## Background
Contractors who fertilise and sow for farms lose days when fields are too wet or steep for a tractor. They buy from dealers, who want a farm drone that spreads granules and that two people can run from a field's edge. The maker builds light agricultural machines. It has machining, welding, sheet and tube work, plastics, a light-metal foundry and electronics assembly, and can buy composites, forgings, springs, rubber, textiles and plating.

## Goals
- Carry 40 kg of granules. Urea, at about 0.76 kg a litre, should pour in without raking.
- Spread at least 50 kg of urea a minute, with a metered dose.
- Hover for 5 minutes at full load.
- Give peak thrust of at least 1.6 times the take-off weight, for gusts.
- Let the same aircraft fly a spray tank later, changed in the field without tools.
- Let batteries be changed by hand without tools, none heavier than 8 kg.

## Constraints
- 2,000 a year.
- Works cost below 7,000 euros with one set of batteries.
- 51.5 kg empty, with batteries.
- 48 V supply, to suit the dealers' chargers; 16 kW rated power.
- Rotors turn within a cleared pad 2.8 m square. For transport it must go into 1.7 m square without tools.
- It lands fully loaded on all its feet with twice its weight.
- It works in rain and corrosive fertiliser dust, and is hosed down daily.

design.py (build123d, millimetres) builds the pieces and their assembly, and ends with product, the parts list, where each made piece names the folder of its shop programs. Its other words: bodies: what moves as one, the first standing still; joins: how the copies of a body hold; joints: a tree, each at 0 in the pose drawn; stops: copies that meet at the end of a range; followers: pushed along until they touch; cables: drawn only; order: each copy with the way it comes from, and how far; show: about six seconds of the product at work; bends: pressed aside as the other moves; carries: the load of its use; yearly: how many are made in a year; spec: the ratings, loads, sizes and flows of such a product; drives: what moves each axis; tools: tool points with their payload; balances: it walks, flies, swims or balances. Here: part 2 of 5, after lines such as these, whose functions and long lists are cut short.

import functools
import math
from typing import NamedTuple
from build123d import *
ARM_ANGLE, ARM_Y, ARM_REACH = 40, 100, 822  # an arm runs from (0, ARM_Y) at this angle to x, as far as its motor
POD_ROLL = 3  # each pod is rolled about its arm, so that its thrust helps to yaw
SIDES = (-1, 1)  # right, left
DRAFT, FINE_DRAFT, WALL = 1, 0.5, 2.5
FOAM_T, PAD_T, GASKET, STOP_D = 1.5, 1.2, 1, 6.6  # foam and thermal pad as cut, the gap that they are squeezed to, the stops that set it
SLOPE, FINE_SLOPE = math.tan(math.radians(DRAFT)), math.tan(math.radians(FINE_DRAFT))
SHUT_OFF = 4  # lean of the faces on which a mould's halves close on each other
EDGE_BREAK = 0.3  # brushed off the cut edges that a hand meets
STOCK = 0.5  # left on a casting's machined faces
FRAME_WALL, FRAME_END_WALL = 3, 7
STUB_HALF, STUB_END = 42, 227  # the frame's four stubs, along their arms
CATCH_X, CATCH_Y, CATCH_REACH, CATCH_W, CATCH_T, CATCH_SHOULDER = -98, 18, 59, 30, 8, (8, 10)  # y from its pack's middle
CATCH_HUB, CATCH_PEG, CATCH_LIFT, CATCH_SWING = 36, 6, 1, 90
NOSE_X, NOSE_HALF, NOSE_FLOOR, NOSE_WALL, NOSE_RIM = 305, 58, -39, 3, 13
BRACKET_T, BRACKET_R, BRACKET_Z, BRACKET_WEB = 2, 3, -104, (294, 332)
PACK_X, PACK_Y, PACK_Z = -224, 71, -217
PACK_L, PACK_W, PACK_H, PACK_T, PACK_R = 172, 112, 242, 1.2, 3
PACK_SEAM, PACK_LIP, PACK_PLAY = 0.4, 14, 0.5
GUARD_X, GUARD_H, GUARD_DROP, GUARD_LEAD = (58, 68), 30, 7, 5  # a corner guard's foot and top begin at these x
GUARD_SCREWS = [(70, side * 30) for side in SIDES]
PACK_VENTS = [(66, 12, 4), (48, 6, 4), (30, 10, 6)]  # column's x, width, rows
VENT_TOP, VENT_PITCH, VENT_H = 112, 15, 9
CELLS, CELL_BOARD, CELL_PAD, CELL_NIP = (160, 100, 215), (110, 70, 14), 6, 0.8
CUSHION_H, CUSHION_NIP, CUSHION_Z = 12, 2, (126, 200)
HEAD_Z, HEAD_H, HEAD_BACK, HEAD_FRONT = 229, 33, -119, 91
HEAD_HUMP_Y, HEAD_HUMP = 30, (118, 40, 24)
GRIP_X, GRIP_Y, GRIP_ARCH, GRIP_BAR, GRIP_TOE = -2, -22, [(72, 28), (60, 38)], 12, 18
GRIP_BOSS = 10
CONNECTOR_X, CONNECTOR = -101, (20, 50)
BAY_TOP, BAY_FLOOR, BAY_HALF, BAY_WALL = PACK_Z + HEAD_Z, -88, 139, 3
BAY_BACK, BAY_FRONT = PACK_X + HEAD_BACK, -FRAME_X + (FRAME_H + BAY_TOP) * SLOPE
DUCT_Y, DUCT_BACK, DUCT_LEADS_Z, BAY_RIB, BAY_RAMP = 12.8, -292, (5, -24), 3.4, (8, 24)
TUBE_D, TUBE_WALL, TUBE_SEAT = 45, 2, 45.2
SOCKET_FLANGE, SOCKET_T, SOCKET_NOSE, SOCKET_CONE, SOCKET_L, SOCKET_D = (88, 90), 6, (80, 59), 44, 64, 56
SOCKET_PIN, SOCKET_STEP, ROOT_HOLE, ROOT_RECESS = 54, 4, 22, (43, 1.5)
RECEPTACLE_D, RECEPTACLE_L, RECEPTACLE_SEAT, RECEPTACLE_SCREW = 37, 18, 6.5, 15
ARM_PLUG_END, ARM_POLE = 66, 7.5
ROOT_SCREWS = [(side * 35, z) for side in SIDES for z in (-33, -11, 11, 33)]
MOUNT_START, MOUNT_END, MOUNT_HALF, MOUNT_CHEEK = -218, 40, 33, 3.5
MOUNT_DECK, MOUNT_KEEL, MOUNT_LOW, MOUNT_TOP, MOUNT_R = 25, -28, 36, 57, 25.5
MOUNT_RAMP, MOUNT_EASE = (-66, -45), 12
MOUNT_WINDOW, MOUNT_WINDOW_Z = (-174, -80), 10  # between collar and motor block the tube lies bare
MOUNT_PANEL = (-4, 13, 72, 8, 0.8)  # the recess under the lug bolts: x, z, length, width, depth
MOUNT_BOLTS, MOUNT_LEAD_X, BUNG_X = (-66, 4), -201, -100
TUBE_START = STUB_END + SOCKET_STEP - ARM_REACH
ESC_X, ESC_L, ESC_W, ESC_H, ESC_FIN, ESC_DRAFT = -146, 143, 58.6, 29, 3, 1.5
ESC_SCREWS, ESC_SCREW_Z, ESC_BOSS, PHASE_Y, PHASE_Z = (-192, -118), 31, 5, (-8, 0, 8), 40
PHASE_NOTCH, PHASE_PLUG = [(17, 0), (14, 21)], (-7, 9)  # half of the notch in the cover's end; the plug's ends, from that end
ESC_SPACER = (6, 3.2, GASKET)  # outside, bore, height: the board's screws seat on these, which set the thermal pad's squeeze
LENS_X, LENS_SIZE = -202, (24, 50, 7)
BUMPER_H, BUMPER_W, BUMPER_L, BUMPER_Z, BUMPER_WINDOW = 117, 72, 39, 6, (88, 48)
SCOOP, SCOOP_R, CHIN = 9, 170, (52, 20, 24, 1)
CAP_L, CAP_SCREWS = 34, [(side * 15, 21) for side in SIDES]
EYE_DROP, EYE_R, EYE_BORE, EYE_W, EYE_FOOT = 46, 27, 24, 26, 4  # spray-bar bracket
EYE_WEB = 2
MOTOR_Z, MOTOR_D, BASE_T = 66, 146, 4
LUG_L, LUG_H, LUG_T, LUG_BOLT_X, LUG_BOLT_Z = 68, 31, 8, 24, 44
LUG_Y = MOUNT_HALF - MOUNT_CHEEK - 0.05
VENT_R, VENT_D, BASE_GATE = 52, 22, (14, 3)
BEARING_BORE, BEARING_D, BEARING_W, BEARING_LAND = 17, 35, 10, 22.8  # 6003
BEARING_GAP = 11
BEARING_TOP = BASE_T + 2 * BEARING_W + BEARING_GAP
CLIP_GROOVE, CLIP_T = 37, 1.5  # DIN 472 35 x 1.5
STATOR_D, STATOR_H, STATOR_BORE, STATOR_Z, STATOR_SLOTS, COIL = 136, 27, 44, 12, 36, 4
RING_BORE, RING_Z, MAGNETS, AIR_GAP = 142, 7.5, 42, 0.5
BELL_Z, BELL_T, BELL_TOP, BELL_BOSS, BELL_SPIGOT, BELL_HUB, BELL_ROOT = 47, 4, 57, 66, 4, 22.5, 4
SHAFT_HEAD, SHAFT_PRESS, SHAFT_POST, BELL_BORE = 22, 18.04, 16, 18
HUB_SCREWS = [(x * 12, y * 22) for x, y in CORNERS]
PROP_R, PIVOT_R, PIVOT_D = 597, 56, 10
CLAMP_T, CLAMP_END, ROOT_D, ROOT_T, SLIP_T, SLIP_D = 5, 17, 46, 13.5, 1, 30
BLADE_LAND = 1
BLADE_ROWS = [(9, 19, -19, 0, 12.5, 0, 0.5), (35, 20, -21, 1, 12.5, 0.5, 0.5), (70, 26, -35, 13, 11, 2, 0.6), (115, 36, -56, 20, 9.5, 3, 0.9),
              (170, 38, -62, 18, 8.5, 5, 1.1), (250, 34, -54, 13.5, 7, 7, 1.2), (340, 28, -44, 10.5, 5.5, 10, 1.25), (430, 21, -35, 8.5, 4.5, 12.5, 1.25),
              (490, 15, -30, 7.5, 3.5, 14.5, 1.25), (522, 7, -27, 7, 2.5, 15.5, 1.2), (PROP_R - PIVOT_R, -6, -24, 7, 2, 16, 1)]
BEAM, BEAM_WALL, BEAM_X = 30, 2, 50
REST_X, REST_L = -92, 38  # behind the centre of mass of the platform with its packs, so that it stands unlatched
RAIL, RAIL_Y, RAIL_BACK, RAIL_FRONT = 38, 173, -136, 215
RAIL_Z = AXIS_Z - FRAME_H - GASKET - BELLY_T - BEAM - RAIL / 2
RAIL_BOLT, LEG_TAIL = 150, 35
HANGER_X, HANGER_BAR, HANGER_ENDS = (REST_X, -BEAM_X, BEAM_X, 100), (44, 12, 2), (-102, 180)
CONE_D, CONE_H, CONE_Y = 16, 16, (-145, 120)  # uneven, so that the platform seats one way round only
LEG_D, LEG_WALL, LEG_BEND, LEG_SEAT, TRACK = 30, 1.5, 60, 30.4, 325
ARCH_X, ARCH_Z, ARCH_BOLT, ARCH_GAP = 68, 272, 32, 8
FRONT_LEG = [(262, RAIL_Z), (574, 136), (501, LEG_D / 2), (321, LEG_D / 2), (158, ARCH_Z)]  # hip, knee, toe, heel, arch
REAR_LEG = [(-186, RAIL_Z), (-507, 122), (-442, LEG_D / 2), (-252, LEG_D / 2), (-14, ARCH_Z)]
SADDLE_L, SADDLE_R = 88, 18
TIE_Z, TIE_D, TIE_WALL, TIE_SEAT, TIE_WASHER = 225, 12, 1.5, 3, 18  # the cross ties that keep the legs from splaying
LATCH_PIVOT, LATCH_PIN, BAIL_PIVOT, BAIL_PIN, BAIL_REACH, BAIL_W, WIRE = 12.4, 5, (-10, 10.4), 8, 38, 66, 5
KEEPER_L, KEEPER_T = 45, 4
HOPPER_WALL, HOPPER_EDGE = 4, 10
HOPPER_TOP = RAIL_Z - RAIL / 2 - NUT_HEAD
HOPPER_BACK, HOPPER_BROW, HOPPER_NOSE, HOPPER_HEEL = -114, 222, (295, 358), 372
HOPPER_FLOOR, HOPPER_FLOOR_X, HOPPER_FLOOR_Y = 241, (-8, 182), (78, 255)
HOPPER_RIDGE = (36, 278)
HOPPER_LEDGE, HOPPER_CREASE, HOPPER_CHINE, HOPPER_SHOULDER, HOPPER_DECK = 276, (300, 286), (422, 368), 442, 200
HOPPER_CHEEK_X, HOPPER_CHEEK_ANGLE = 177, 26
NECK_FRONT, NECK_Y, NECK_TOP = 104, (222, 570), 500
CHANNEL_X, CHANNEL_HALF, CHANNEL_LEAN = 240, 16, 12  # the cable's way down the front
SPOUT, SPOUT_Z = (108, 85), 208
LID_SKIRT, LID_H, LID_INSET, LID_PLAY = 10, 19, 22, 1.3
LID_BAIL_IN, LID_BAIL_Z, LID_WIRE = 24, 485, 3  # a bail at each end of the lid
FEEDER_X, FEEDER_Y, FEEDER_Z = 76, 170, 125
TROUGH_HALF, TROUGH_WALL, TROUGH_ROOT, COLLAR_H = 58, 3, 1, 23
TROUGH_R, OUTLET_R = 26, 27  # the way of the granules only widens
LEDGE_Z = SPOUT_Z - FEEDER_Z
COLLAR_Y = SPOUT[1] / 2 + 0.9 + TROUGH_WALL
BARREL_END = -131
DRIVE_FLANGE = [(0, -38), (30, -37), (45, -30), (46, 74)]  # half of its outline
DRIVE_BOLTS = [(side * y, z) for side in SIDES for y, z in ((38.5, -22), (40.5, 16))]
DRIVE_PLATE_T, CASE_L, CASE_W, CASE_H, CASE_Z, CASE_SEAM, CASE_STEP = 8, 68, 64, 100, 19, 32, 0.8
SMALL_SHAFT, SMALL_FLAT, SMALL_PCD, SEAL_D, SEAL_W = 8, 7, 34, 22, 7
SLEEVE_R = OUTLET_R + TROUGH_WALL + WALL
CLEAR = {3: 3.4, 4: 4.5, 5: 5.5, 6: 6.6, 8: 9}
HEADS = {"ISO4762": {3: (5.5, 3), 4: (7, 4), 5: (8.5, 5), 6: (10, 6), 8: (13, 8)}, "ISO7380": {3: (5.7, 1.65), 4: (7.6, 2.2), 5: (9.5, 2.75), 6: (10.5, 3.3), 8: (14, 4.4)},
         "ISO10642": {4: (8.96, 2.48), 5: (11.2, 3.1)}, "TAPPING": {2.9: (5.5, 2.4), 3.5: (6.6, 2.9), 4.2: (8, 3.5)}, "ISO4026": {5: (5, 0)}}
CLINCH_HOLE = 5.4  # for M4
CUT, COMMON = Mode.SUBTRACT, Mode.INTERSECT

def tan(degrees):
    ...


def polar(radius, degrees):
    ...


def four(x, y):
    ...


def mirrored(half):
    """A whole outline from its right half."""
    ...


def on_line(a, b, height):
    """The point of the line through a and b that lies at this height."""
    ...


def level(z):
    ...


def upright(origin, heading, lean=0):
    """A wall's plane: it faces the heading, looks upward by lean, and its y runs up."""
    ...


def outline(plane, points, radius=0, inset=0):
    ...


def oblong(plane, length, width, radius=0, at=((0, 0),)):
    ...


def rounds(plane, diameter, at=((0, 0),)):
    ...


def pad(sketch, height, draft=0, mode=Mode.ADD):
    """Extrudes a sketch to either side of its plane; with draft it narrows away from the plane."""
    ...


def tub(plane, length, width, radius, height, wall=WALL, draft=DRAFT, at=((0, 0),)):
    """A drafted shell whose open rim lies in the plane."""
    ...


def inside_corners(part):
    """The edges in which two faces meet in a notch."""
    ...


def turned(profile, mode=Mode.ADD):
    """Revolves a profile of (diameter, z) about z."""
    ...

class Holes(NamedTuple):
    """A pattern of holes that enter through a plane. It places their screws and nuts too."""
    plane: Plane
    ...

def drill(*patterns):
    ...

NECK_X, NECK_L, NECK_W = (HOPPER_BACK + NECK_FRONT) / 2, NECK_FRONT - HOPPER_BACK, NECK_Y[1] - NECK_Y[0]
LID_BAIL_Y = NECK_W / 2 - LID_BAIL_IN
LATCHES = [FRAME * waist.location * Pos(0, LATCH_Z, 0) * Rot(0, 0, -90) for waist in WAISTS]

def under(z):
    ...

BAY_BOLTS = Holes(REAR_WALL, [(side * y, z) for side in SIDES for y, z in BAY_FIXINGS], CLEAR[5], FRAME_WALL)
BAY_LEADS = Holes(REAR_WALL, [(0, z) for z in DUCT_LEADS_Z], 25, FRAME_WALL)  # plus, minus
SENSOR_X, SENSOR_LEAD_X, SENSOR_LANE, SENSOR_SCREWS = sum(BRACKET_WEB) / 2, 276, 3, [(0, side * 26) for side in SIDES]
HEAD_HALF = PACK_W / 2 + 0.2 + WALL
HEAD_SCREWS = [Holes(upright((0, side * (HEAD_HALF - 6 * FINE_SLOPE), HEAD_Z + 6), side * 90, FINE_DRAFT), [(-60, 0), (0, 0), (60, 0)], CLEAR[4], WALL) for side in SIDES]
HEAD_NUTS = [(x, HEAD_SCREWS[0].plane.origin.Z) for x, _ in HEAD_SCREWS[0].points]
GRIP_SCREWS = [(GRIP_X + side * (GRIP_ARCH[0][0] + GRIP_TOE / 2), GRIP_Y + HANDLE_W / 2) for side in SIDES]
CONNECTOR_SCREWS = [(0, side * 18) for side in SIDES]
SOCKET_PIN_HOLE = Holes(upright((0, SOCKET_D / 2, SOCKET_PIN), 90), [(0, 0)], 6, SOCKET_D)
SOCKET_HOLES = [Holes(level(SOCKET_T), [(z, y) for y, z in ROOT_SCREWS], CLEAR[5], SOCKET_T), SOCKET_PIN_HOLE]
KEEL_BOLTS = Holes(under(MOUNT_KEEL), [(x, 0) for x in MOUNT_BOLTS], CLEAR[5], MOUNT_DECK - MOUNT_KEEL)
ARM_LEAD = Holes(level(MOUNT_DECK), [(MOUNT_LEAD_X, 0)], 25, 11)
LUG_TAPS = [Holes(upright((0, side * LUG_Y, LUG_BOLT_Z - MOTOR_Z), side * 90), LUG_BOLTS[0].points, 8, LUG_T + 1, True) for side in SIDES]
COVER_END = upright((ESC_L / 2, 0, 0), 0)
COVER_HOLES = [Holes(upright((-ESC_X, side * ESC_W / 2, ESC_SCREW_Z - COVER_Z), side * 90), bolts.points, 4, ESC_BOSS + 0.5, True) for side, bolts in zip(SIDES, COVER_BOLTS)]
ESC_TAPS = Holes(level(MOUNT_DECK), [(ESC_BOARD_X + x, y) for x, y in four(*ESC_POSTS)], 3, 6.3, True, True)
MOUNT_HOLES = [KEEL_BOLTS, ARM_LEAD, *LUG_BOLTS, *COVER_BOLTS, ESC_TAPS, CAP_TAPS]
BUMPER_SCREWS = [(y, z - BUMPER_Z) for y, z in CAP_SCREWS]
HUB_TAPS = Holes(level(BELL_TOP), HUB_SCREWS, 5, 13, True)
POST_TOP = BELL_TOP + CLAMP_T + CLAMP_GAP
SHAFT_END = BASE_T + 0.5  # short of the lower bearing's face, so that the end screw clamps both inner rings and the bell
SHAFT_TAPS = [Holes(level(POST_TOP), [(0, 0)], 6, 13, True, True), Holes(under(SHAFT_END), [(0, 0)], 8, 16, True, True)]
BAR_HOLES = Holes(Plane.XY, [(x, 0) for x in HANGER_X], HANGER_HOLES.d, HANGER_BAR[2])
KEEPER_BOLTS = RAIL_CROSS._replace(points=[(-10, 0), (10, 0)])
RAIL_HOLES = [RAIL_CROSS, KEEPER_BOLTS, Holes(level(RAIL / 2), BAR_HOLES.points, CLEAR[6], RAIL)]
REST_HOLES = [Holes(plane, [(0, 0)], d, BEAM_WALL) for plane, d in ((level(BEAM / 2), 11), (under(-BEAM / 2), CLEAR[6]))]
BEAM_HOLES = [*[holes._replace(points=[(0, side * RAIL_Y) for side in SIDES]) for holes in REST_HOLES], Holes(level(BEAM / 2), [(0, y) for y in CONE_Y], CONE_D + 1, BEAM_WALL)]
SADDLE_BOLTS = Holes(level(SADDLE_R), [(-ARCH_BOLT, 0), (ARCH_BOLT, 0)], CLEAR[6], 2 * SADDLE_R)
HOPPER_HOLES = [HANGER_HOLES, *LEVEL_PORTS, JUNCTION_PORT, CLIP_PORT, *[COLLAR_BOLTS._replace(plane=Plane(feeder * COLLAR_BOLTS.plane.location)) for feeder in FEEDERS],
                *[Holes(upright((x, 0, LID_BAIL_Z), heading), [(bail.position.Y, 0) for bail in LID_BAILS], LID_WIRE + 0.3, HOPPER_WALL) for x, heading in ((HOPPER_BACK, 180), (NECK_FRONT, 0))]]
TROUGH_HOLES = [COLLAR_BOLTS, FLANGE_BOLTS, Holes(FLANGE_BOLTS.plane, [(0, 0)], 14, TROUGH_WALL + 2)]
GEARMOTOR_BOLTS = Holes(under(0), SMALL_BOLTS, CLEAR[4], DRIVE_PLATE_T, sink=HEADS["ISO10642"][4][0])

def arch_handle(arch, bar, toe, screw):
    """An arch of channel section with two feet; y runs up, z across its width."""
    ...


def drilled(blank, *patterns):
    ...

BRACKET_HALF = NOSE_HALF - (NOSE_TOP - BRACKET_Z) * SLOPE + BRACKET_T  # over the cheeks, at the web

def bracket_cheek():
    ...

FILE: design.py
def make_sensor_bracket():
    """A bent U whose cheeks follow the tray's draft."""
    section = mirrored([(BRACKET_HALF, BRACKET_Z), (BRACKET_HALF + 150 * SLOPE, BRACKET_Z + 150)])
    with BuildPart() as bracket:
        pad(outline(Plane.YZ, section, BRACKET_R + BRACKET_T), 2 * NOSE_X)
        pad(outline(Plane.YZ, section, BRACKET_R, BRACKET_T), 2 * NOSE_X, mode=CUT)
        extrude(Plane.XZ * bracket_cheek(), 2 * NOSE_HALF, both=True, mode=COMMON)
        pad(rounds(level(BRACKET_Z), CLEAR[4], [(SENSOR_X, y) for _, y in SENSOR_SCREWS]), BRACKET_T, mode=CUT)
    return bracket.part


# ================================================================ battery bay and packs
BAY_HOLES = [BAY_BOLTS.through(BAY_WALL)]
BAY_MOUTH = upright((BAY_FRONT, 0, BAY_TOP), 0, -DRAFT)


def bay_notch(flare=0):
    """The leads are laid into it from above. On the outside, where the mould's halves shut off, its edges lean by the flare."""
    depth = BAY_TOP - DUCT_LEADS_Z[1] + BAY_LEADS.d / 2
    return mirrored([(DUCT_Y - 2, -depth), (DUCT_Y - 1.5 + depth * tan(flare), 1)])


@functools.cache
def bay_moulding():
    floor, height = level(BAY_FLOOR + BAY_WALL), BAY_TOP - BAY_FLOOR - BAY_WALL
    rib_tip, rib_root, play = PACK_Y + PACK_W / 2 - BAY_WALL, BAY_HALF - 2, PACK_PLAY + (BAY_TOP - BAY_FLOOR) * FINE_SLOPE
    bevels = [upright((0, side * (BAY_HALF - 7.5), BAY_FLOOR), side * 90, -15) for side in SIDES]  # along the lower edges
    with BuildPart() as bay:
        for wall, mode in ((0, Mode.ADD), (BAY_WALL, CUT)):
            with BuildPart(mode=mode):
                pad(oblong(level(BAY_TOP), BAY_FRONT - BAY_BACK - 2 * wall, 2 * (BAY_HALF - wall), 16 - wall, [((BAY_FRONT + BAY_BACK) / 2, 0)]), BAY_FLOOR + wall - BAY_TOP, DRAFT)
                for bevel in bevels:
                    split(bisect_by=bevel.offset(-wall), keep=Keep.BOTTOM)
        # the duct's two walls and the side ribs guide the packs and carry their heads
        pad(oblong(floor, BAY_FRONT - 2 - DUCT_BACK, BAY_RIB, 1, [((BAY_FRONT - 2 + DUCT_BACK) / 2, side * DUCT_Y) for side in SIDES]), height, FINE_DRAFT)
        pad(oblong(floor, BAY_RIB, rib_root - rib_tip, 0, [(PACK_X + x, y) for x, y in four(72, (rib_root + rib_tip) / 2)]), height, FINE_DRAFT)
        for end, root, places in ((-1, BAY_BACK + 2, (40,)), (1, BAY_FRONT - 2, (-20, 40))):  # end ribs, whose ramps lead a pack to its window
            tip = PACK_X + end * (PACK_L / 2 - BAY_WALL)
            pad(oblong(floor, abs(root - tip), BAY_RIB, 0, [((root + tip) / 2, side * (PACK_Y + y)) for side in SIDES for y in places]), height, FINE_DRAFT)
        fillet(inside_corners(bay.part), BAY_WALL / 2)
        pad(oblong(level(BAY_TOP), PACK_L + 2 * play, PACK_W + 2 * play, 5, [(PACK_X, side * PACK_Y) for side in SIDES]), BAY_FLOOR - BAY_TOP, FINE_DRAFT, CUT)
        ramps = mirrored([(PACK_L / 2 + PACK_PLAY, -BAY_RAMP[1]), (PACK_L / 2 + PACK_PLAY + BAY_RAMP[0], 0)])
        for side in SIDES:
            extrude(outline(upright((PACK_X, side * PACK_Y, BAY_TOP), 90), ramps), PACK_W / 2, both=True, mode=CUT)
        loft([outline(BAY_MOUTH, bay_notch(SHUT_OFF)), *[outline(BAY_MOUTH.offset(-walls * BAY_WALL), bay_notch()) for walls in (1, 2)]], ruled=True, mode=CUT)
        for side in SIDES:  # the seam behind which the sockets stand
            pad(outline(upright((BAY_BACK + 36, side * BAY_HALF, BAY_TOP), side * 90, -DRAFT).offset(-0.6), mirrored([(1.4, -height), (0.5, 1)])), 1, mode=CUT)
        for bevel in bevels:
            split(bisect_by=bevel, keep=Keep.BOTTOM)
        pad(rounds(floor, CLEAR[4], [(PACK_X + CONNECTOR_X, side * PACK_Y + y) for side in SIDES for _, y in CONNECTOR_SCREWS]), -BAY_WALL, mode=CUT)
    return bay.part


def make_battery_bay():
    return drilled(bay_moulding(), *BAY_HOLES)


GUARD_EDGE = [(0, 0), (GUARD_X[0], 0), (GUARD_X[1], GUARD_H), (PACK_L, GUARD_H)]  # seen from the side


def shell_openings():
    with BuildSketch() as openings:
        for x, width, rows in PACK_VENTS:
            add(oblong(Plane.XY, width, VENT_H, 1, [(side * x, VENT_TOP - row * VENT_PITCH) for side in SIDES for row in range(rows)]))
        with Locations((0, VENT_TOP - 2.5 * VENT_PITCH)), GridLocations(9, VENT_PITCH, 4, 6):
            Circle(1.5)
        add(rounds(Plane.XY, CLINCH_HOLE, HEAD_NUTS))
        for end in SIDES:  # room for the corner guards
            add(outline(Plane.XY, [(end * x, z) for x, z in (*GUARD_EDGE[1:], (PACK_L, 0))]))
    return openings.sketch


def make_battery_shell():
    """Half of a pack's perforated case."""
    with BuildPart() as shell:
        pad(oblong(Plane.XY, PACK_L, PACK_W, PACK_R + PACK_T), PACK_H)
        pad(oblong(Plane.XY, PACK_L - 2 * PACK_T, PACK_W - 2 * PACK_T, PACK_R), PACK_H, mode=CUT)
        split(bisect_by=Plane.XZ.offset(PACK_SEAM / 2))
        pad(Plane.XZ * shell_openings(), PACK_W, mode=CUT)
        vents = shell.faces().sort_by(Axis.Y)[0].inner_wires().filter_by_position(Axis.Z, 0, HEAD_Z)
        seam = shell.edges().filter_by(Axis.Z).group_by(Axis.Y)[-1]
        foot = shell.edges().filter_by_position(Axis.Z, -1, GUARD_H + 1).filter_by(lambda edge: edge.length > 2 * PACK_T)
        chamfer(vents.edges() + seam + foot, EDGE_BREAK)
    return shell.part


FLOOR_L, FLOOR_W, FLOOR_R = PACK_L - 2 * (PACK_R + PACK_T), PACK_W - 2 * PACK_T, 1.5
LIP_L, TONGUE_W = 2 * GUARD_X[0] - 2, FLOOR_W - 6


def floor_plan(width):
    """Two lips, and a tongue into each corner guard."""
    with BuildSketch() as plan:
        Rectangle(LIP_L, width)
        RectangleRounded(FLOOR_L, TONGUE_W, 2)
        add(rounds(Plane.XY, CLINCH_HOLE, four(*GUARD_SCREWS[1])), mode=CUT)
    return plan.sketch


def make_battery_floor():
    with BuildPart() as floor:
        extrude(oblong(Plane.YZ, FLOOR_W, 4 * PACK_LIP, FLOOR_R + PACK_T, [(0, 2 * PACK_LIP)]), FLOOR_L / 2, both=True)
        extrude(oblong(Plane.YZ, FLOOR_W - 2 * PACK_T, 4 * PACK_LIP - 2 * PACK_T, FLOOR_R, [(0, 2 * PACK_LIP)]), FLOOR_L / 2, both=True, mode=CUT)
        pad(floor_plan(PACK_W), PACK_LIP, mode=COMMON)
    return floor.part


def make_corner_guard():
    """Lies flush in the foot of the case; its tapered sole leads the pack into the bay."""
    length, waist = PACK_L / 2 - GUARD_X[0] + 8, GUARD_H * FINE_SLOPE

    def section(z, inset, wall):
        return oblong(level(z), length - 2 * (inset + wall), PACK_W - 2 * (inset + wall), PACK_R + PACK_T - wall, [((PACK_L - length) / 2, 0)])

    with BuildPart() as guard:
        loft([section(GUARD_H, 0, 0), section(0, waist, 0), section(-GUARD_DROP, GUARD_LEAD, 0)], ruled=True)
        loft([section(GUARD_H, 0, WALL), section(0, waist, WALL), section(WALL - GUARD_DROP, GUARD_LEAD - WALL / 2, WALL)], ruled=True, mode=CUT)
        pad(rounds(level(WALL - GUARD_DROP), 13, GUARD_SCREWS), GUARD_DROP - WALL, DRAFT)
        fillet(inside_corners(guard.part), WALL / 2)
        extrude(outline(Plane.XZ, [*GUARD_EDGE[:3], (0, GUARD_H)]), PACK_W, both=True, mode=CUT)
        pad(rounds(level(-GUARD_DROP), 8.5, GUARD_SCREWS), GUARD_DROP - WALL, DRAFT, CUT)
        pad(rounds(Plane.XY, CLEAR[4], GUARD_SCREWS), -WALL, mode=CUT)
    return guard.part


def make_cell_pad():
    """One lies under the cells, and one between them and the head's ribs."""
    with BuildPart() as sheet:
        pad(oblong(Plane.XY, *CELLS[:2], 4), CELL_PAD)
        pad(oblong(Plane.XY, CELL_BOARD[0] + 2, CELL_BOARD[1] + 2, 4), CELL_PAD, mode=CUT)
        pad(rounds(Plane.XY, 9, four(*GUARD_SCREWS[1])), CELL_PAD, mode=CUT)
    return sheet.part


def make_cell_cushion():
    """A frame of foam, squeezed between the cells and the case."""
    with BuildPart() as cushion:
        pad(oblong(Plane.XY, PACK_L - 2 * PACK_T, PACK_W - 2 * PACK_T, PACK_R + 2), CUSHION_H)
        pad(oblong(Plane.XY, CELLS[0] - 2 * CUSHION_NIP, CELLS[1] - 2 * CUSHION_NIP, 2), CUSHION_H, mode=CUT)
    return cushion.part


CELLS_TOP = PACK_T + CELL_PAD + CELLS[2]


@functools.cache
def head_moulding():
    top, ceiling = level(HEAD_Z + HEAD_H), level(HEAD_Z + HEAD_H - WALL)
    length, width, height = HEAD_HUMP
    with BuildPart() as head:
        tub(level(HEAD_Z), HEAD_FRONT - HEAD_BACK, 2 * HEAD_HALF, 7, HEAD_H, draft=FINE_DRAFT, at=[((HEAD_FRONT + HEAD_BACK) / 2, 0)])
        fillet(head.edges().group_by(Axis.Z)[-1], WALL)
        tub(ceiling, length, width, 9, height + WALL, draft=5, at=[(GRIP_X, HEAD_HUMP_Y)])  # over the management board
        pad(rounds(ceiling, 9, GRIP_SCREWS), -GRIP_BOSS, DRAFT)
        pad(oblong(ceiling, 2.4, 24, 0, four(CELLS[0] / 2 - 3, CELLS[1] / 2 - 16)), CELLS_TOP + CELL_PAD - CELL_NIP - ceiling.origin.Z, FINE_DRAFT)  # hold the cells down
        fillet(inside_corners(head.part), WALL / 2)
        pad(oblong(top, 16, CATCH_W - 4, 5, [(HEAD_FRONT - 13, CATCH_Y)]), CATCH_LIFT, 70)  # the catch rides up on it
        pad(rounds(top, 3.5, GRIP_SCREWS), -GRIP_BOSS - WALL, mode=CUT)
        pad(rounds(top, CLEAR[4], [(CONNECTOR_X, y) for _, y in CONNECTOR_SCREWS]), -WALL, mode=CUT)
    return head.part


def make_battery_head():
    return drilled(head_moulding(), *HEAD_SCREWS)


def make_battery_grip():
    return arch_handle(GRIP_ARCH, GRIP_BAR, GRIP_TOE, 4)


# ================================================================ arms and pods
@functools.cache
def socket_casting():
    """z runs along the arm, x downward."""
    rows = [(SOCKET_T, *SOCKET_NOSE, 20), (24, SOCKET_NOSE[0] - 4, SOCKET_NOSE[1] - 1, 22), (SOCKET_CONE, SOCKET_D + 4, SOCKET_D + 1, SOCKET_D / 2)]
    with BuildPart() as casting:
        pad(oblong(level(-STOCK), *SOCKET_FLANGE, 7), SOCKET_T + STOCK, 2)
        loft([oblong(level(z), *section) for z, *section in rows], ruled=True)
        pad(rounds(level(SOCKET_CONE), SOCKET_D), SOCKET_L - SOCKET_CONE, 1.5)
        pad(oblong(level(SOCKET_T), 4, 17, 1, [(z + 11, y) for y, z in ROOT_SCREWS if z < ROOT_SCREWS[-1][1]]), 6, 3)  # ribs between the screws
        with BuildPart(mode=CUT):  # cored above and below the sleeve
            loft([oblong(level(-STOCK if z == SOCKET_T else z), high - 6, wide - 6, radius - 3) for z, high, wide, radius in rows], ruled=True)
            pad(rounds(level(SOCKET_CONE), TUBE_SEAT + 6), -SOCKET_CONE - STOCK, DRAFT, CUT)
            pad(oblong(level(SOCKET_CONE), 28, 2 * SOCKET_D), -SOCKET_CONE - STOCK, 4, CUT)
            split(bisect_by=level(SOCKET_CONE - 6), keep=Keep.BOTTOM)
        turned([(0, -STOCK), (TUBE_D - 7, -STOCK), (TUBE_D - 6.5, SOCKET_STEP + STOCK), (TUBE_SEAT - 3, SOCKET_STEP + STOCK), (TUBE_SEAT - 0.6, SOCKET_L), (0, SOCKET_L)], CUT)
    return casting.part


SOCKET_BORE = [(TUBE_SEAT + 1, SOCKET_L), (TUBE_SEAT, SOCKET_L - 0.5), (TUBE_SEAT, SOCKET_STEP)]


def make_arm_socket():
    casting = socket_casting()
    with BuildPart() as socket:
        add(casting)
        split(bisect_by=Plane.XY)
        turned([(0, SOCKET_L), *SOCKET_BORE, (0, SOCKET_STEP)], CUT)
        pad(rounds(Plane.XY, ROOT_RECESS[0]), ROOT_RECESS[1], mode=CUT)
        drill(*SOCKET_HOLES)
    return socket.part


ROOT_SEAL_D = ROOT_RECESS[0] - 1
RECEPTACLE_FEET, ARM_POLES = [(0, side * RECEPTACLE_SCREW) for side in SIDES], [(side * ARM_POLE, 0) for side in SIDES]


def make_root_seal():
    """Socket and receptacle squeeze its flange against the frame; its sleeve lines the hole that the arm's leads pass."""
    flange, sleeve = ROOT_RECESS[1] + 0.5, FRAME_END_WALL + 3
    with BuildPart() as seal:
        turned([(ROOT_HOLE - 2.4, flange), (ROOT_SEAL_D, flange), (ROOT_SEAL_D, 0), (ROOT_HOLE, 0), (ROOT_HOLE - 0.3, -sleeve), (ROOT_HOLE - 2.7, -sleeve)])
        pad(rounds(Plane.XY, 5.3, RECEPTACLE_FEET), flange, mode=CUT)
    return seal.part


def tube_holes(hand):
    pin = upright((0, 0, 0), 90, -hand * POD_ROLL).offset(TUBE_D / 2)
    return [KEEL_BOLTS, ARM_LEAD, Holes(pin, [(ARM_REACH - STUB_END - SOCKET_PIN, 0)], SOCKET_PIN_HOLE.d, TUBE_D)]


def make_arm_tube(hand):
    with BuildPart() as tube:
        with BuildSketch(Plane.YZ.offset(TUBE_START)):
            Circle(TUBE_D / 2)
            Circle(TUBE_D / 2 - TUBE_WALL, mode=CUT)
        extrude(amount=MOUNT_END - 1 - TUBE_START)
        drill(*tube_holes(hand))
    return tube.part


def make_arm_tube_cw():
    return make_arm_tube(-1)


def make_arm_tube_ccw():
    return make_arm_tube(1)


def mount_section(stock=0):
    """A sleeve with a keel, under a channel. The extrusion has stock in both: the bore is broached, the channel milled."""
    inside = MOUNT_HALF - MOUNT_CHEEK - stock
    with BuildSketch() as section:
        Circle(MOUNT_R)
        Rectangle(2 * MOUNT_HALF, 2 * MOUNT_DECK, mode=COMMON)
        add(outline(Plane.XY, mirrored([(8, MOUNT_KEEL), (12, -20)])))
        rib = [(MOUNT_HALF, 19), (MOUNT_HALF + 1.5, 20), (MOUNT_HALF + 1.5, 23), (MOUNT_HALF, 24)]
        add(outline(Plane.XY, mirrored([(MOUNT_R - 1, -3), (MOUNT_HALF, 7), *rib, (MOUNT_HALF, MOUNT_TOP), (inside, MOUNT_TOP), (inside, MOUNT_DECK)]), 0.5))
        Circle(TUBE_SEAT / 2 - stock, mode=CUT)
        for side in SIDES:
            add(outline(Plane.XY, [(side * y, z) for y, z in ((20.5, 22.5), (30.5, 22.5), (30.5, 8), (26, 3), (20.5, 15.5))], 1), mode=CUT)
    return section.sketch

def make_motor_mount():
    with BuildPart() as mount:
        pad(Plane.YZ.offset(MOUNT_START) * mount_section(), MOUNT_END - MOUNT_START)
        lowered = [(MOUNT_START, MOUNT_LOW), (MOUNT_RAMP[0], MOUNT_LOW), (MOUNT_RAMP[1], MOUNT_TOP), (MOUNT_START, MOUNT_TOP)]
        with BuildSketch(Plane.XZ) as cheeks:  # milled down beside the controller
            add(outline(Plane.XY, lowered))
            fillet(cheeks.vertices().sort_by_distance((*lowered[1], 0))[0], MOUNT_EASE)
        extrude(amount=MOUNT_HALF + 1, both=True, mode=CUT)
        extrude(oblong(Plane.XZ, MOUNT_WINDOW[1] - MOUNT_WINDOW[0], 4 * MOUNT_R, MOUNT_EASE, [(sum(MOUNT_WINDOW) / 2, MOUNT_WINDOW_Z - 2 * MOUNT_R)]), MOUNT_HALF + 1, both=True, mode=CUT)
        x, z, length, width, depth = MOUNT_PANEL
        with BuildSketch(*[Plane.XZ.offset(side * MOUNT_HALF) for side in SIDES]), Locations((x, z)):
            SlotOverall(length, width)
        extrude(amount=depth, both=True, mode=CUT)
        drill(*MOUNT_HOLES)
    return mount.part


@functools.cache
def cover_casting():
    with BuildPart() as cover:
        tub(Plane.XY, ESC_L, ESC_W, 6, ESC_H, draft=ESC_DRAFT)
        fillet(cover.edges().group_by(Axis.Z)[-1], 2)
        pad(oblong(level(ESC_H), ESC_L - 40, 2.6, 1, [(13, 8 * k) for k in range(-3, 4)]), ESC_FIN, 5)
        pad(oblong(level(ESC_H - WALL), 9, ESC_BOSS - 0.5, 2, [(x - ESC_X, side * ((ESC_W - ESC_BOSS) / 2 - 1)) for x in ESC_SCREWS for side in SIDES]), WALL - ESC_H, ESC_DRAFT)
        pad(oblong(level(ESC_H - WALL), LENS_SIZE[0] - 6, LENS_SIZE[1] - 14, 3, [(LENS_X - ESC_X, 0)]), WALL, 5, CUT)
        pad(outline(COVER_END, mirrored(PHASE_NOTCH)), -2 * WALL, mode=CUT)  # it lifts off the phase plug, which stays wired to the board
    return cover.part


def make_controller_cover():
    return drilled(cover_casting(), *COVER_HOLES)


def make_thermal_pad():
    """Ceramic-filled, 5 W/m K, and soft (35 Shore 00), so that the board stays flat on it. It leads the board's heat into the mount, and seals the cover, which is pressed down as it is screwed."""
    with BuildPart() as sheet:
        pad(oblong(Plane.XY, ESC_L, ESC_W - 1, 6, [(ESC_X, 0)]), PAD_T)
        pad(rounds(Plane.XY, ARM_LEAD.d + 3, ARM_LEAD.points), PAD_T, mode=CUT)
        pad(rounds(Plane.XY, ESC_SPACER[0] + 0.3, ESC_TAPS.points), PAD_T, mode=CUT)
    return sheet.part


def make_lamp_lens():
    length, width, height = LENS_SIZE
    with BuildPart() as lens:
        tub(Plane.XY, length, width, 6, height, 2, 12)
        fillet(lens.edges().group_by(Axis.Z)[-1], 2.5)
        fillet(inside_corners(lens.part), 1)
    return lens.part


def scoop(drop=0):
    """Hollows the bumper's face between its upper and lower horn."""
    return rounds(Plane.YZ, 2 * SCOOP_R, [(-6, BUMPER_L + SCOOP_R - SCOOP - drop)])


def make_bumper():
    """A hollow ring with a floor; z runs along the arm, y up."""
    high, wide = BUMPER_WINDOW
    with BuildPart() as bumper:
        pad(oblong(Plane.XY, BUMPER_W, BUMPER_H, 16), BUMPER_L + 4, 2)
        extrude(scoop(), BUMPER_W, both=True, mode=CUT)
        fillet(bumper.faces().sort_by(Axis.Z)[-1].edges(), 4)
        with BuildPart(mode=CUT):
            pad(oblong(Plane.XY, BUMPER_W - 6, BUMPER_H - 6, 13), BUMPER_L, 2)
            extrude(scoop(4.5), BUMPER_W, both=True, mode=CUT)
            pad(oblong(level(BUMPER_L), wide + 5, high + 5, 9.5), -BUMPER_L, DRAFT, CUT)
        pad(oblong(level(BUMPER_L + 4), wide, high, 7), -2 - BUMPER_L, DRAFT, CUT)
        pad(rounds(Plane.XY, CLEAR[3], BUMPER_SCREWS), 2, mode=CUT)
    return bumper.part


def make_bumper_back():
    """Shuts the arm's end and backs the bumper; its chin hangs under the mount."""
    width, height, length, root = CHIN
    with BuildPart() as back:
        pad(oblong(level(WALL), BUMPER_W - 1, BUMPER_H - 1, 15.5), -WALL, 3)
        tub(level(WALL), width, height, 9, -length - WALL, 2, 3, [(0, MOUNT_KEEL - BUMPER_Z - root - height / 2)])
        fillet(back.edges().group_by(Axis.Z)[0], 2.5)
        fillet(inside_corners(back.part), root)
        pad(rounds(Plane.XY, CLEAR[3], BUMPER_SCREWS), WALL, mode=CUT)
    return back.part


CAP_H = BUMPER_WINDOW[0] - 3  # leaves room in the bumper's window for the gate's vestige


def make_end_cap():
    """Its rim and two screw wells clamp the bumper's floor against the end of the arm."""
    wide = BUMPER_WINDOW[1]
    with BuildPart() as cap:
        tub(Plane.XY, wide - 2, CAP_H, 6.5, CAP_L)
        chamfer(cap.edges().group_by(Axis.Z)[-1], 1.5)
        pad(oblong(level(CAP_L - WALL), 12.6, 10.5, 1.5, [(y + math.copysign(1, y), z) for y, z in BUMPER_SCREWS]), WALL - CAP_L, FINE_DRAFT)
        fillet(inside_corners(cap.part), WALL / 2)
        pad(oblong(level(CAP_L), 4, 4, 0, [(side * (wide / 2 + 0.2), 8 * k) for side in SIDES for k in range(-4, 5)]), -CAP_L / 2, DRAFT, CUT)  # louvres
        pad(rounds(level(CAP_L), 7, BUMPER_SCREWS), 2 - CAP_L, FINE_DRAFT, CUT)
        pad(rounds(Plane.XY, CLEAR[3], BUMPER_SCREWS), 2, mode=CUT)
    return cap.part


EYE_SPAN = MOUNT_BOLTS[1] - MOUNT_BOLTS[0]
EYE_HOLES = Holes(upright((0, -EYE_FOOT, EYE_W / 2), -90), [(-EYE_SPAN / 2, 0), (EYE_SPAN / 2, 0)], CLEAR[5], EYE_FOOT)


def make_bar_bracket():
    """The eye that takes a spray bar when the tank is flown; y runs up, z across the arm."""
    eye = [(0, -EYE_DROP)]
    with BuildPart() as bracket:
        with BuildSketch() as side:
            add(rounds(Plane.XY, 2 * EYE_R, eye))
            add(oblong(Plane.XY, 2 * EYE_R - 6, EYE_DROP, 0, [(0, -EYE_DROP / 2)]))
            Rectangle(EYE_SPAN + 14, 2 * EYE_FOOT + EYE_W * FINE_SLOPE)
        pad(side.sketch, EYE_W, FINE_DRAFT)
        for z, depth in ((0, (EYE_W - EYE_WEB) / 2), (EYE_W, (EYE_WEB - EYE_W) / 2)):  # cored from both sides, down to a web
            pad(rounds(level(z), 2 * EYE_R - 7, eye), depth, DRAFT, CUT)
            pad(rounds(level(z + depth), EYE_BORE + 7, eye), -depth / 4, DRAFT)
            with BuildSketch(level(z)) as pockets:
                add(oblong(Plane.XY, EYE_R - 7.5, 30, 0, [(side * (EYE_R - 4.5) / 2, -EYE_FOOT - 15) for side in SIDES]))
                add(rounds(Plane.XY, 2 * (EYE_R + EYE_WEB) - 7, eye), mode=CUT)
            pad(pockets.sketch, depth, DRAFT, CUT)
        fillet(inside_corners(bracket.part), 1)
        pad(rounds(Plane.XY, EYE_BORE, eye), EYE_W, DRAFT, CUT)
        split(bisect_by=Plane.XZ)
        drill(EYE_HOLES)
    return bracket.part


# ================================================================ rotor motors and propellers
BASE_TOP = STATOR_Z + STATOR_H + 1
BASE_SEAT = [(STATOR_BORE - 1.05, BASE_TOP), (STATOR_BORE - 0.05, BASE_TOP - 0.5), (STATOR_BORE - 0.05, STATOR_Z)]
BASE_BORE = [(BEARING_D + 1, BASE_TOP), (BEARING_D, BASE_TOP - 0.5), (BEARING_D, BASE_T)]
VENTS = [polar(VENT_R, 60 * k) for k in range(6)]


@functools.cache
def base_casting():
    rim, top = MOTOR_D - 2, BASE_TOP + STOCK
    with BuildPart() as casting:
        turned([(29, 0), (rim, 0), (rim - 0.4, RING_Z - 1), (rim - 5, RING_Z - 1), (rim - 6, BASE_T), (STATOR_BORE + 5, BASE_T), (STATOR_BORE + 4, STATOR_Z + STOCK),
                (STATOR_BORE + 1.5, STATOR_Z + STOCK), (STATOR_BORE + 0.5, top), (BEARING_D - 0.5, top), (BEARING_D - 2.3, BASE_T + STOCK), (29.6, BASE_T + STOCK)])
        pad(oblong(Plane.XY, LUG_L, LUG_T + 1.4, 2, [(0, side * (LUG_Y + 0.2 - LUG_T / 2)) for side in SIDES]), -LUG_H, DRAFT)
        pad(rounds(level(BASE_T), VENT_D, VENTS), -BASE_T, 5, CUT)
        pad(oblong(Plane.XY, BASE_GATE[0], 2, 0, [(0, rim / 2 - 1)]), BASE_GATE[1], DRAFT)  # the flat on which the gate is trimmed
    return casting.part


def make_motor_base():
    casting = base_casting()
    with BuildPart() as base:
        add(casting)
        turned([(0, BASE_T), *BASE_BORE[::-1], *BASE_SEAT, (STATOR_BORE + 10, STATOR_Z), (STATOR_BORE + 10, BASE_TOP + 1), (0, BASE_TOP + 1)], CUT)
        pad(rounds(level(BEARING_TOP), CLIP_GROOVE), CLIP_T + 0.1, mode=CUT)
        pad(oblong(Plane.XY, 2 * LUG_L, 4, 0, [(0, side * (LUG_Y + 2)) for side in SIDES]), -LUG_H, mode=CUT)
        drill(*LUG_TAPS)
    return base.part


SPIGOT_D = RING_BORE - 0.06


@functools.cache
def bell_casting():
    top, low, roof = BELL_TOP + STOCK, BELL_Z - BELL_SPIGOT, BELL_TOP - BELL_T
    with BuildPart() as casting:
        turned([(BELL_BORE - 2.6, top), (BELL_BOSS, top), (BELL_BOSS + 8, BELL_Z + BELL_T), (MOTOR_D - 8, BELL_Z + BELL_T), (MOTOR_D - 0.2, BELL_Z + 2), (MOTOR_D, BELL_Z - STOCK),
                (SPIGOT_D + 1.4, BELL_Z - STOCK), (SPIGOT_D + 1, low), (SPIGOT_D - 5, low), (SPIGOT_D - 6, BELL_Z), (BELL_BOSS + 3, BELL_Z), (BELL_BOSS - 4, roof),
                (BELL_HUB + 5.5, roof), (BELL_HUB + 4, BEARING_TOP + 6), (BELL_HUB + 0.6, BEARING_TOP + 4), (BELL_HUB, BEARING_TOP - STOCK), (BELL_BORE - 1, BEARING_TOP - STOCK)])
        root = casting.edges().filter_by_position(Axis.Z, roof - 0.1, roof + 0.1).sort_by(SortBy.RADIUS)[0]
        fillet(root, BELL_ROOT)  # the propeller bends the hub once a turn
        pad(rounds(level(roof), 9.5, HUB_SCREWS), BELL_T - HUB_TAPS.depth, 3)
        pad(rounds(level(BELL_Z), 16, [polar(VENT_R, 22.5 + 45 * k) for k in range(8)]), BELL_T, 5, CUT)
    return casting.part


def make_motor_bell():
    casting = bell_casting()
    with BuildPart() as bell:
        add(casting)
        turned([(BELL_BORE, BEARING_TOP), (SPIGOT_D, BEARING_TOP), (SPIGOT_D, BELL_Z), (MOTOR_D + 2, BELL_Z), (MOTOR_D + 2, BELL_TOP), (BELL_BORE + 1, BELL_TOP), (BELL_BORE, BELL_TOP - 0.5)], COMMON)
        drill(HUB_TAPS)
    return bell.part


JOURNAL = BEARING_BORE + 0.01  # k6 seat of the 6003 bearings
SHAFT_PROFILE = [(JOURNAL - 1, SHAFT_END), (JOURNAL, SHAFT_END + 0.5), (JOURNAL, BEARING_TOP + 4), (SHAFT_PRESS, BEARING_TOP + 6), (SHAFT_PRESS, BELL_TOP), (SHAFT_HEAD - 0.05, BELL_TOP)]
POST_PROFILE = [(SHAFT_POST - 1, POST_TOP), (SHAFT_POST, POST_TOP - 0.5), (SHAFT_POST, BELL_TOP + CLAMP_T), (SHAFT_HEAD - 1.05, BELL_TOP + CLAMP_T), (SHAFT_HEAD - 0.05, BELL_TOP + CLAMP_T - 0.5)]


def make_motor_shaft():
    """Its head takes the thrust and centres the propeller clamp; the post above it carries the upper plate."""
    with BuildPart() as shaft:
        turned([(0, SHAFT_END), *SHAFT_PROFILE, *POST_PROFILE[::-1], (0, POST_TOP)])
        drill(*SHAFT_TAPS)
    return shaft.part


def make_ring(outside, bore, height):
    with BuildPart() as ring:
        turned([(bore, 0), (outside, 0), (outside, height), (bore, height)])
    return ring.part


OUTER_SPACER, INNER_SPACER = (BEARING_D - 0.2, 31), (21, BEARING_BORE + 0.2)  # outside, bore


def make_bearing_spacer():
    return make_ring(*OUTER_SPACER, BEARING_GAP)


def make_shaft_spacer():
    return make_ring(*INNER_SPACER, BEARING_GAP)


PIVOT_HOLES = Holes(level(CLAMP_T), [(-PIVOT_R, 0), (PIVOT_R, 0)], PIVOT_D, CLAMP_T)
PILOT_HOLE = Holes(level(CLAMP_T), [(0, 0)], SHAFT_HEAD, CLAMP_T)
HUB_HOLES = Holes(level(CLAMP_T), HUB_SCREWS, CLEAR[5], CLAMP_T, sink=HEADS["ISO10642"][5][0])
POST_HOLE = Holes(level(CLAMP_T), [(0, 0)], CLEAR[6], CLAMP_T)


def clamp_blank(waist):
    """A lozenge with round ends and a round middle."""
    angle = math.degrees(math.acos((waist - CLAMP_END) / PIVOT_R))
    (x0, y0), (x1, y1) = polar(waist, angle), polar(CLAMP_END, angle)
    with BuildPart() as plate:
        with BuildSketch():
            Circle(waist)
            add(rounds(Plane.XY, 2 * CLAMP_END, PIVOT_HOLES.points))
            add(outline(Plane.XY, mirrored([(x0, -y0), (PIVOT_R + x1, -y1), (PIVOT_R + x1, y1), (x0, y0)])))
        extrude(amount=CLAMP_T)
    return plate.part


def make_lower_clamp():
    return drilled(clamp_blank(BELL_BOSS / 2 + 2), PIVOT_HOLES, PILOT_HOLE, HUB_HOLES)


def make_upper_clamp():
    with BuildPart() as plate:
        with BuildSketch():
            SlotCenterToCenter(2 * PIVOT_R, 2 * CLAMP_END - 3)
        extrude(amount=CLAMP_T)
        drill(PIVOT_HOLES, POST_HOLE)
    return plate.part


def blade_section(hand, x, lead, trail, pitch, thickness, rise, share):
    """An aerofoil with a narrow land at each edge."""
    def skin(way, part):
        points = []
        for s in (0, 0.03, 0.12, 0.33, 0.6, 0.82, 1):
            y = lead + (trail - lead) * s
            points.append((x, hand * y, rise + y * tan(pitch) + way * (BLADE_LAND / 2 + part * (thickness - BLADE_LAND) * 2.6 * math.sqrt(s) * (1 - s))))
        return Edge.make_spline(points, parameters=[0, 0.1, 0.24, 0.46, 0.7, 0.87, 1])
    back, face = skin(1, share), skin(-1, 1 - share)
    return Face(Wire([back, Edge.make_line(back @ 1, face @ 1), face, Edge.make_line(face @ 0, back @ 0)]))


def make_blade(hand):
    """Bought in balanced pairs. Its carbon fibres run unbroken round the eye, which it pulls on with 10 kN at 3750 rpm."""
    with BuildPart() as blade:
        loft([blade_section(hand, *row) for row in BLADE_ROWS])
        for way in SIDES:
            pad(rounds(Plane.XY.rotated((0, 0, 180)), ROOT_D), way * ROOT_T / 2, 3)
        pad(rounds(level(-ROOT_T / 2), PIVOT_D + 0.2), ROOT_T, mode=CUT)
    return blade.part


def make_blade_cw():
    return make_blade(-1)


def make_blade_ccw():
    return make_blade(1)


# ================================================================ module frame and legs
def rail_section():
    with BuildSketch() as section:
        RectangleRounded(RAIL, RAIL, 3)
        Circle(LEG_SEAT / 2, mode=CUT)
        add(rounds(Plane.XY, 5.5, four(14.2, 14.2)), mode=CUT)
    return section.sketch


def make_rail():
    with BuildPart() as rail:
        pad(Plane.YZ.offset(RAIL_BACK) * rail_section(), RAIL_FRONT - RAIL_BACK)
        chamfer(rail.faces().filter_by(Axis.X).edges(), EDGE_BREAK)
        drill(*RAIL_HOLES)
    return rail.part


BEAM_HALF = RAIL_Y + RAIL / 2


def square_tube(plane, half, holes):
    with BuildPart() as tube:
        with BuildSketch(plane):
            Rectangle(BEAM, BEAM)
            Rectangle(BEAM - 2 * BEAM_WALL, BEAM - 2 * BEAM_WALL, mode=CUT)
        extrude(amount=half, both=True)
        drill(*holes)
    return tube.part


def make_cross_beam():
    return square_tube(Plane.XZ, BEAM_HALF, BEAM_HOLES)


def make_platform_rest():
    return square_tube(Plane.YZ, REST_L / 2, REST_HOLES)


def hanger_section():
    width, height, wall = HANGER_BAR
    return outline(Plane.XY, mirrored([(width / 2 - wall, -wall), (width / 2 - wall, -height), (width / 2, -height), (width / 2, 0)]), 0.8)


def make_hanger_bar():
    """A channel inside the hopper, under a rail: the roof lies on its back, and the rivet nuts are set through both."""
    with BuildPart() as bar:
        pad(Plane.YZ.offset(HANGER_ENDS[0]) * hanger_section(), HANGER_ENDS[1] - HANGER_ENDS[0])
        drill(BAR_HOLES)
    return bar.part


CONE_PROFILE = [(CONE_D - 8, CONE_H), (CONE_D, 6), (CONE_D, 0)]
CONE_TAP = Holes(under(0), [(0, 0)], 5, 9.5, True, True)


def make_locating_cone():
    """Hangs under the belly, and finds a hole in the module's cross beam."""
    with BuildPart() as cone:
        turned([(0, CONE_H), *CONE_PROFILE, (0, 0)])
        drill(CONE_TAP)
    return cone.part


def leg_path(front, side):
    """From inside the rail to the middle of the arch. The thigh splays out; foot and arch stand in one upright plane."""
    (hip_x, hip_z), *lower = FRONT_LEG if front else REAR_LEG
    way = 1 if front else -1
    return [((RAIL_BOLT if front else REST_X) - way * LEG_TAIL, side * RAIL_Y, hip_z), (hip_x, side * RAIL_Y, hip_z), *[(x, side * TRACK, z) for x, z in lower], (ARCH_X + way * ARCH_GAP / 2, side * TRACK, ARCH_Z)]


TIE_X = [on_line(*leg[-2:], TIE_Z)[0] for leg in (REAR_LEG, FRONT_LEG)]
TIE_HALF, TIE_OUT = TRACK - LEG_D / 2 - TIE_SEAT, TRACK + LEG_D / 2 + TIE_SEAT
TIE_L = 2 * (TIE_OUT + 9)


def leg_holes(front, side):
    """A cross bolt holds the front leg in the rail, the last hanger bolt the rear one."""
    cross = Holes(upright((RAIL_BOLT, side * (RAIL_Y + LEG_D / 2), RAIL_Z), side * 90), [(0, 0)], CLEAR[5], LEG_D)
    return [cross if front else Holes(level(RAIL_Z + LEG_D / 2), [(REST_X, side * RAIL_Y)], CLEAR[6], LEG_D),
            Holes(upright((TIE_X[front], side * (TRACK + LEG_D / 2), TIE_Z), side * 90), [(0, 0)], CLEAR[6], LEG_D),
            Holes(level(ARCH_Z + LEG_D / 2), [(ARCH_X + SADDLE_BOLTS.points[front][0], side * TRACK)], CLEAR[6], LEG_D)]


def make_tie_tube():
    """Stands between a right and a left leg; the tie rod inside it draws both against its ends."""
    return make_ring(TIE_D, TIE_D - 2 * TIE_WALL, 2 * TIE_HALF)


def bent(points, radius, diameter, wall=0):
    """A round bar or tube, bent through these corners."""
    with BuildPart() as bar:
        with BuildLine() as path:
            FilletPolyline(*points, radius=radius)
        with BuildSketch(Plane(points[0], z_dir=Vector(points[1]) - Vector(points[0]))):
            Circle(diameter / 2)
            if wall:
                Circle(diameter / 2 - wall, mode=CUT)
        sweep(path=path.wire())
    return bar.part


def make_leg(front, side):
    return drilled(bent(leg_path(front, side), LEG_BEND, LEG_D, LEG_WALL), *leg_holes(front, side))


def make_front_leg_right():
    return make_leg(True, -1)


def make_front_leg_left():
    return make_leg(True, 1)


def make_rear_leg_right():
    return make_leg(False, -1)


def make_rear_leg_left():
    return make_leg(False, 1)


def saddle_section():
    """A sleeve that joins two legs, with a shelf on which the hopper's ledge stands."""
    y, z = HOPPER_LEDGE + 7 - TRACK, HOPPER_CREASE[1] - ARCH_Z
    shelf = [(y, z), (y, z - 10), (-8, -SADDLE_R), (0, -SADDLE_R), (0, z)]
    with BuildSketch() as section:
        add(outline(Plane.XY, shelf, 1.5))
        add(outline(Plane.XY, shelf, 1, 2.5), mode=CUT)
        RectangleRounded(2 * SADDLE_R, 2 * SADDLE_R, 12)
        Circle(LEG_SEAT / 2, mode=CUT)
    return section.sketch


def make_saddle():
    with BuildPart() as saddle:
        extrude(Plane.YZ * saddle_section(), SADDLE_L / 2, both=True)
        drill(SADDLE_BOLTS)
    return saddle.part


def keeper_section():
    """A hook over the latch's bail; its origin lies on the rail's outer face."""
    wire = (LATCHES[1] * Pos(BAIL_REACH, 0, BAIL_PIVOT[1])).position
    y, z = wire.Y - RAIL_Y - RAIL / 2 + WIRE / 2, wire.Z - RAIL_Z + WIRE / 2
    return outline(Plane.XY, [(0, -9), (KEEPER_T, -9), (KEEPER_T, z), (y + 0.3, z), (y + 0.3, z - 2.5), (y + 3.5, z - 2.5), (y + 3.5, z + 5), (0, z + 5)], 0.8)


def make_keeper():
    with BuildPart() as keeper:
        extrude(Plane.YZ * keeper_section(), KEEPER_L / 2, both=True)
        drill(KEEPER_HOLES)
    return keeper.part


KEEPER_HOLES = Holes(upright((0, KEEPER_T, 0), 90), KEEPER_BOLTS.points, CLEAR[5], KEEPER_T)


# ================================================================ hopper
@functools.cache
def hopper_body():
    """The shut moulding: a faceted W with two filler necks and two spouts, whose ends are cut off afterwards."""
    cap = NECK_TOP + 2 * HOPPER_EDGE
    shoulder, deck = (HOPPER_CHINE[0], HOPPER_SHOULDER), (HOPPER_DECK, HOPPER_TOP)
    funnels = [HOPPER_RIDGE, *[(y, HOPPER_FLOOR) for y in HOPPER_FLOOR_Y], (HOPPER_LEDGE, HOPPER_CREASE[1]), HOPPER_CREASE]
    neck = [on_line(HOPPER_CREASE[::-1], HOPPER_CHINE[::-1], NECK_Y[1])[::-1], (NECK_Y[1], cap), (NECK_Y[0], cap), on_line(shoulder[::-1], deck[::-1], NECK_Y[0])[::-1]]
    heel, low = (HOPPER_BACK, HOPPER_HEEL), HOPPER_FLOOR - 20
    side_view = [(HOPPER_BACK, cap + 10), on_line(HOPPER_NOSE, (HOPPER_BROW, HOPPER_TOP), cap + 10), HOPPER_NOSE,
                 on_line(HOPPER_NOSE, (HOPPER_FLOOR_X[1], HOPPER_FLOOR), low), on_line(heel, (HOPPER_FLOOR_X[0], HOPPER_FLOOR), low), heel]
    with BuildPart() as body:
        pad(outline(Plane.YZ.offset(NECK_FRONT), mirrored([*funnels, *neck, deck])), -2 * NECK_L)
        pad(outline(Plane.YZ, mirrored([*funnels, HOPPER_CHINE, shoulder, deck])), 2 * HOPPER_NOSE[0])
        extrude(outline(Plane.XZ, side_view), 2 * NECK_Y[1], both=True, mode=COMMON)
        for side in SIDES:
            split(bisect_by=upright((HOPPER_CHEEK_X, side * HOPPER_CHINE[0], 0), side * HOPPER_CHEEK_ANGLE), keep=Keep.BOTTOM)
        pad(oblong(level(HOPPER_FLOOR), *SPOUT, 0, [(FEEDER_X, side * FEEDER_Y) for side in SIDES]), SPOUT_Z - 2 * HOPPER_EDGE - HOPPER_FLOOR)
        channel = Plane(Pos(CHANNEL_X, 0, HOPPER_TOP) * Rot(0, CHANNEL_LEAN, 0))
        extrude(outline(channel, [(0, CHANNEL_HALF), (0, -CHANNEL_HALF), (120, -CHANNEL_HALF - 10), (120, CHANNEL_HALF + 10)]), cap, both=True, mode=CUT)
        fillet(body.edges(), HOPPER_EDGE)
    return body.part


def make_hopper():
    body = hopper_body()
    room = offset(body, -HOPPER_WALL)
    with BuildPart() as hopper:
        add(body)
        add(room, mode=CUT)
        pad(oblong(level(SPOUT_Z), 4 * NECK_Y[1], 4 * NECK_Y[1]), NECK_TOP - SPOUT_Z, mode=COMMON)
        drill(*HOPPER_HOLES)
    return hopper.part


LID_PAST, LID_NIP, LID_HUMP = 6, 0.4, 2.5  # a bail's bar rests this far past dead centre, is sprung by this much, and has to climb this hump to open
LID_BAR = (-LID_PAST, NECK_TOP + LID_H + LID_WIRE / 2 - LID_NIP - LID_BAIL_Z)


def make_hopper_lid():
    """z = 0 on the neck's rim."""
    length, width, radius = NECK_L + 2 * (LID_PLAY + WALL), NECK_W + 2 * (LID_PLAY + WALL), HOPPER_EDGE + WALL
    stop = LID_BAIL_Y - LID_PAST - LID_WIRE / 2
    with BuildPart() as lid:
        tub(level(-LID_SKIRT), length, width, radius, LID_SKIRT + WALL)
        loft([oblong(level(WALL), length - 6, width - 6, radius), oblong(level(LID_H), length - 2 * LID_INSET, width - 2 * LID_INSET, radius)])
        loft([oblong(Plane.XY, length - 12, width - 12, radius - 4), oblong(level(LID_H - WALL), length - 2 * LID_INSET - 2, width - 2 * LID_INSET - 2, radius - 1)], mode=CUT)
        for end in SIDES:
            pad(oblong(level(LID_H), NECK_L - 80, 2, 0.6, [(0, end * (stop - 1))]), 3)  # the bail's stop
            hump = [(end * LID_BAIL_Y + y, LID_H + z) for y, z in mirrored([(LID_PAST - 1, 0), (0.8, LID_HUMP)])]
            extrude(outline(Plane.YZ, hump), NECK_L / 4, both=True)
    return lid.part


def lid_bail_path():
    tip, leg = NECK_L / 2 - 8, NECK_L / 2 + 6
    return [(-tip, 0, 0), (-leg, 0, 0), (-leg, *LID_BAR), (leg, *LID_BAR), (leg, 0, 0), (tip, 0, 0)]


def make_lid_bail():
    return bent(lid_bail_path(), 2 * LID_WIRE, LID_WIRE)


# ================================================================ feeders
BARREL_R = OUTLET_R + TROUGH_WALL - 0.5
BARREL_L = -TROUGH_HALF - BARREL_END


def barrel_core():
    with BuildPart() as core:
        pad(rounds(Plane.YZ.offset(BARREL_END), 2 * OUTLET_R), BARREL_L + 6, FINE_DRAFT)
    return core.part


@functools.cache
def trough_moulding():
    top, outer, mouth = LEDGE_Z + COLLAR_H, OUTLET_R + TROUGH_WALL, SPOUT[1] / 2 - HOPPER_WALL
    flare, rise = -8, COLLAR_H * FINE_SLOPE
    neck, collar = (mouth + TROUGH_WALL - 0.5, LEDGE_Z - 5), (COLLAR_Y, LEDGE_Z - 2)
    core = barrel_core()
    with BuildPart() as trough:
        with BuildSketch(Plane.YZ) as section:
            Circle(outer)
            add(outline(Plane.XY, mirrored([polar(outer, flare), neck, on_line(neck, collar, top)])))
        extrude(amount=TROUGH_HALF, both=True)
        with BuildPart():  # the drive's flange, drafted on its back
            pad(oblong(Plane.YZ.offset(TROUGH_HALF), 2.5 * COLLAR_Y, 2 * top), -2 * TROUGH_WALL)
            split(bisect_by=FLANGE_BACK, keep=Keep.BOTTOM)
        pad(oblong(level(top), 3, 2.5 * COLLAR_Y, 0, [(x, 0) for x in (-50, 0, 40)]), 24 - top, FINE_DRAFT)  # ribs
        fillet(inside_corners(trough.part), TROUGH_ROOT)
        extrude(outline(Plane.YZ, mirrored([*DRIVE_FLANGE[:-1], collar, (COLLAR_Y + rise, top)])), 2 * TROUGH_HALF, both=True, mode=COMMON)
        with BuildPart(mode=CUT):
            with BuildSketch(Plane.YZ):
                Circle(TROUGH_R)
                add(outline(Plane.XY, mirrored([polar(TROUGH_R, flare), (mouth, LEDGE_Z), (COLLAR_Y - TROUGH_WALL, LEDGE_Z), (COLLAR_Y - TROUGH_WALL + 2 * rise, top)])))
            extrude(amount=TROUGH_HALF, both=True)
            pad(oblong(level(top), SPOUT[0] + 2, 4 * COLLAR_Y), -top - outer, FINE_DRAFT, COMMON)
        fillet(inside_corners(trough.part), TROUGH_ROOT)
        with BuildPart() as barrel:
            pad(rounds(Plane.YZ.offset(-TROUGH_HALF), 2 * BARREL_R), -BARREL_L, FINE_DRAFT)
            pad(rounds(Plane.YZ.offset(-TROUGH_HALF), 2 * SLEEVE_R), TROUGH_ROOT)
            fillet(inside_corners(barrel.part), TROUGH_ROOT)
            extrude(section.sketch, BARREL_END, mode=COMMON)
        pad(oblong(Plane.YZ.offset(-TROUGH_HALF), 2.6, 4, 0, [(0, BARREL_R + 0.5)]), -7, DRAFT)  # key for the shroud's slit
        add(core, mode=CUT)
    return trough.part


FLANGE_BACK = upright((TROUGH_HALF - TROUGH_WALL, 0, 0), 180, -FINE_DRAFT)


def make_feeder_trough():
    return drilled(trough_moulding(), *TROUGH_HOLES)


def make_drive_plate():
    with BuildPart() as plate:
        pad(outline(Plane.XY, mirrored(DRIVE_FLANGE), 4), DRIVE_PLATE_T)
        drill(*DRIVE_PLATE_HOLES)
    return plate.part


DRIVE_PLATE_HOLES = [Holes(level(DRIVE_PLATE_T), [(0, 0)], SEAL_D, DRIVE_PLATE_T), Holes(level(DRIVE_PLATE_T), DRIVE_BOLTS, CLEAR[4], DRIVE_PLATE_T), GEARMOTOR_BOLTS]
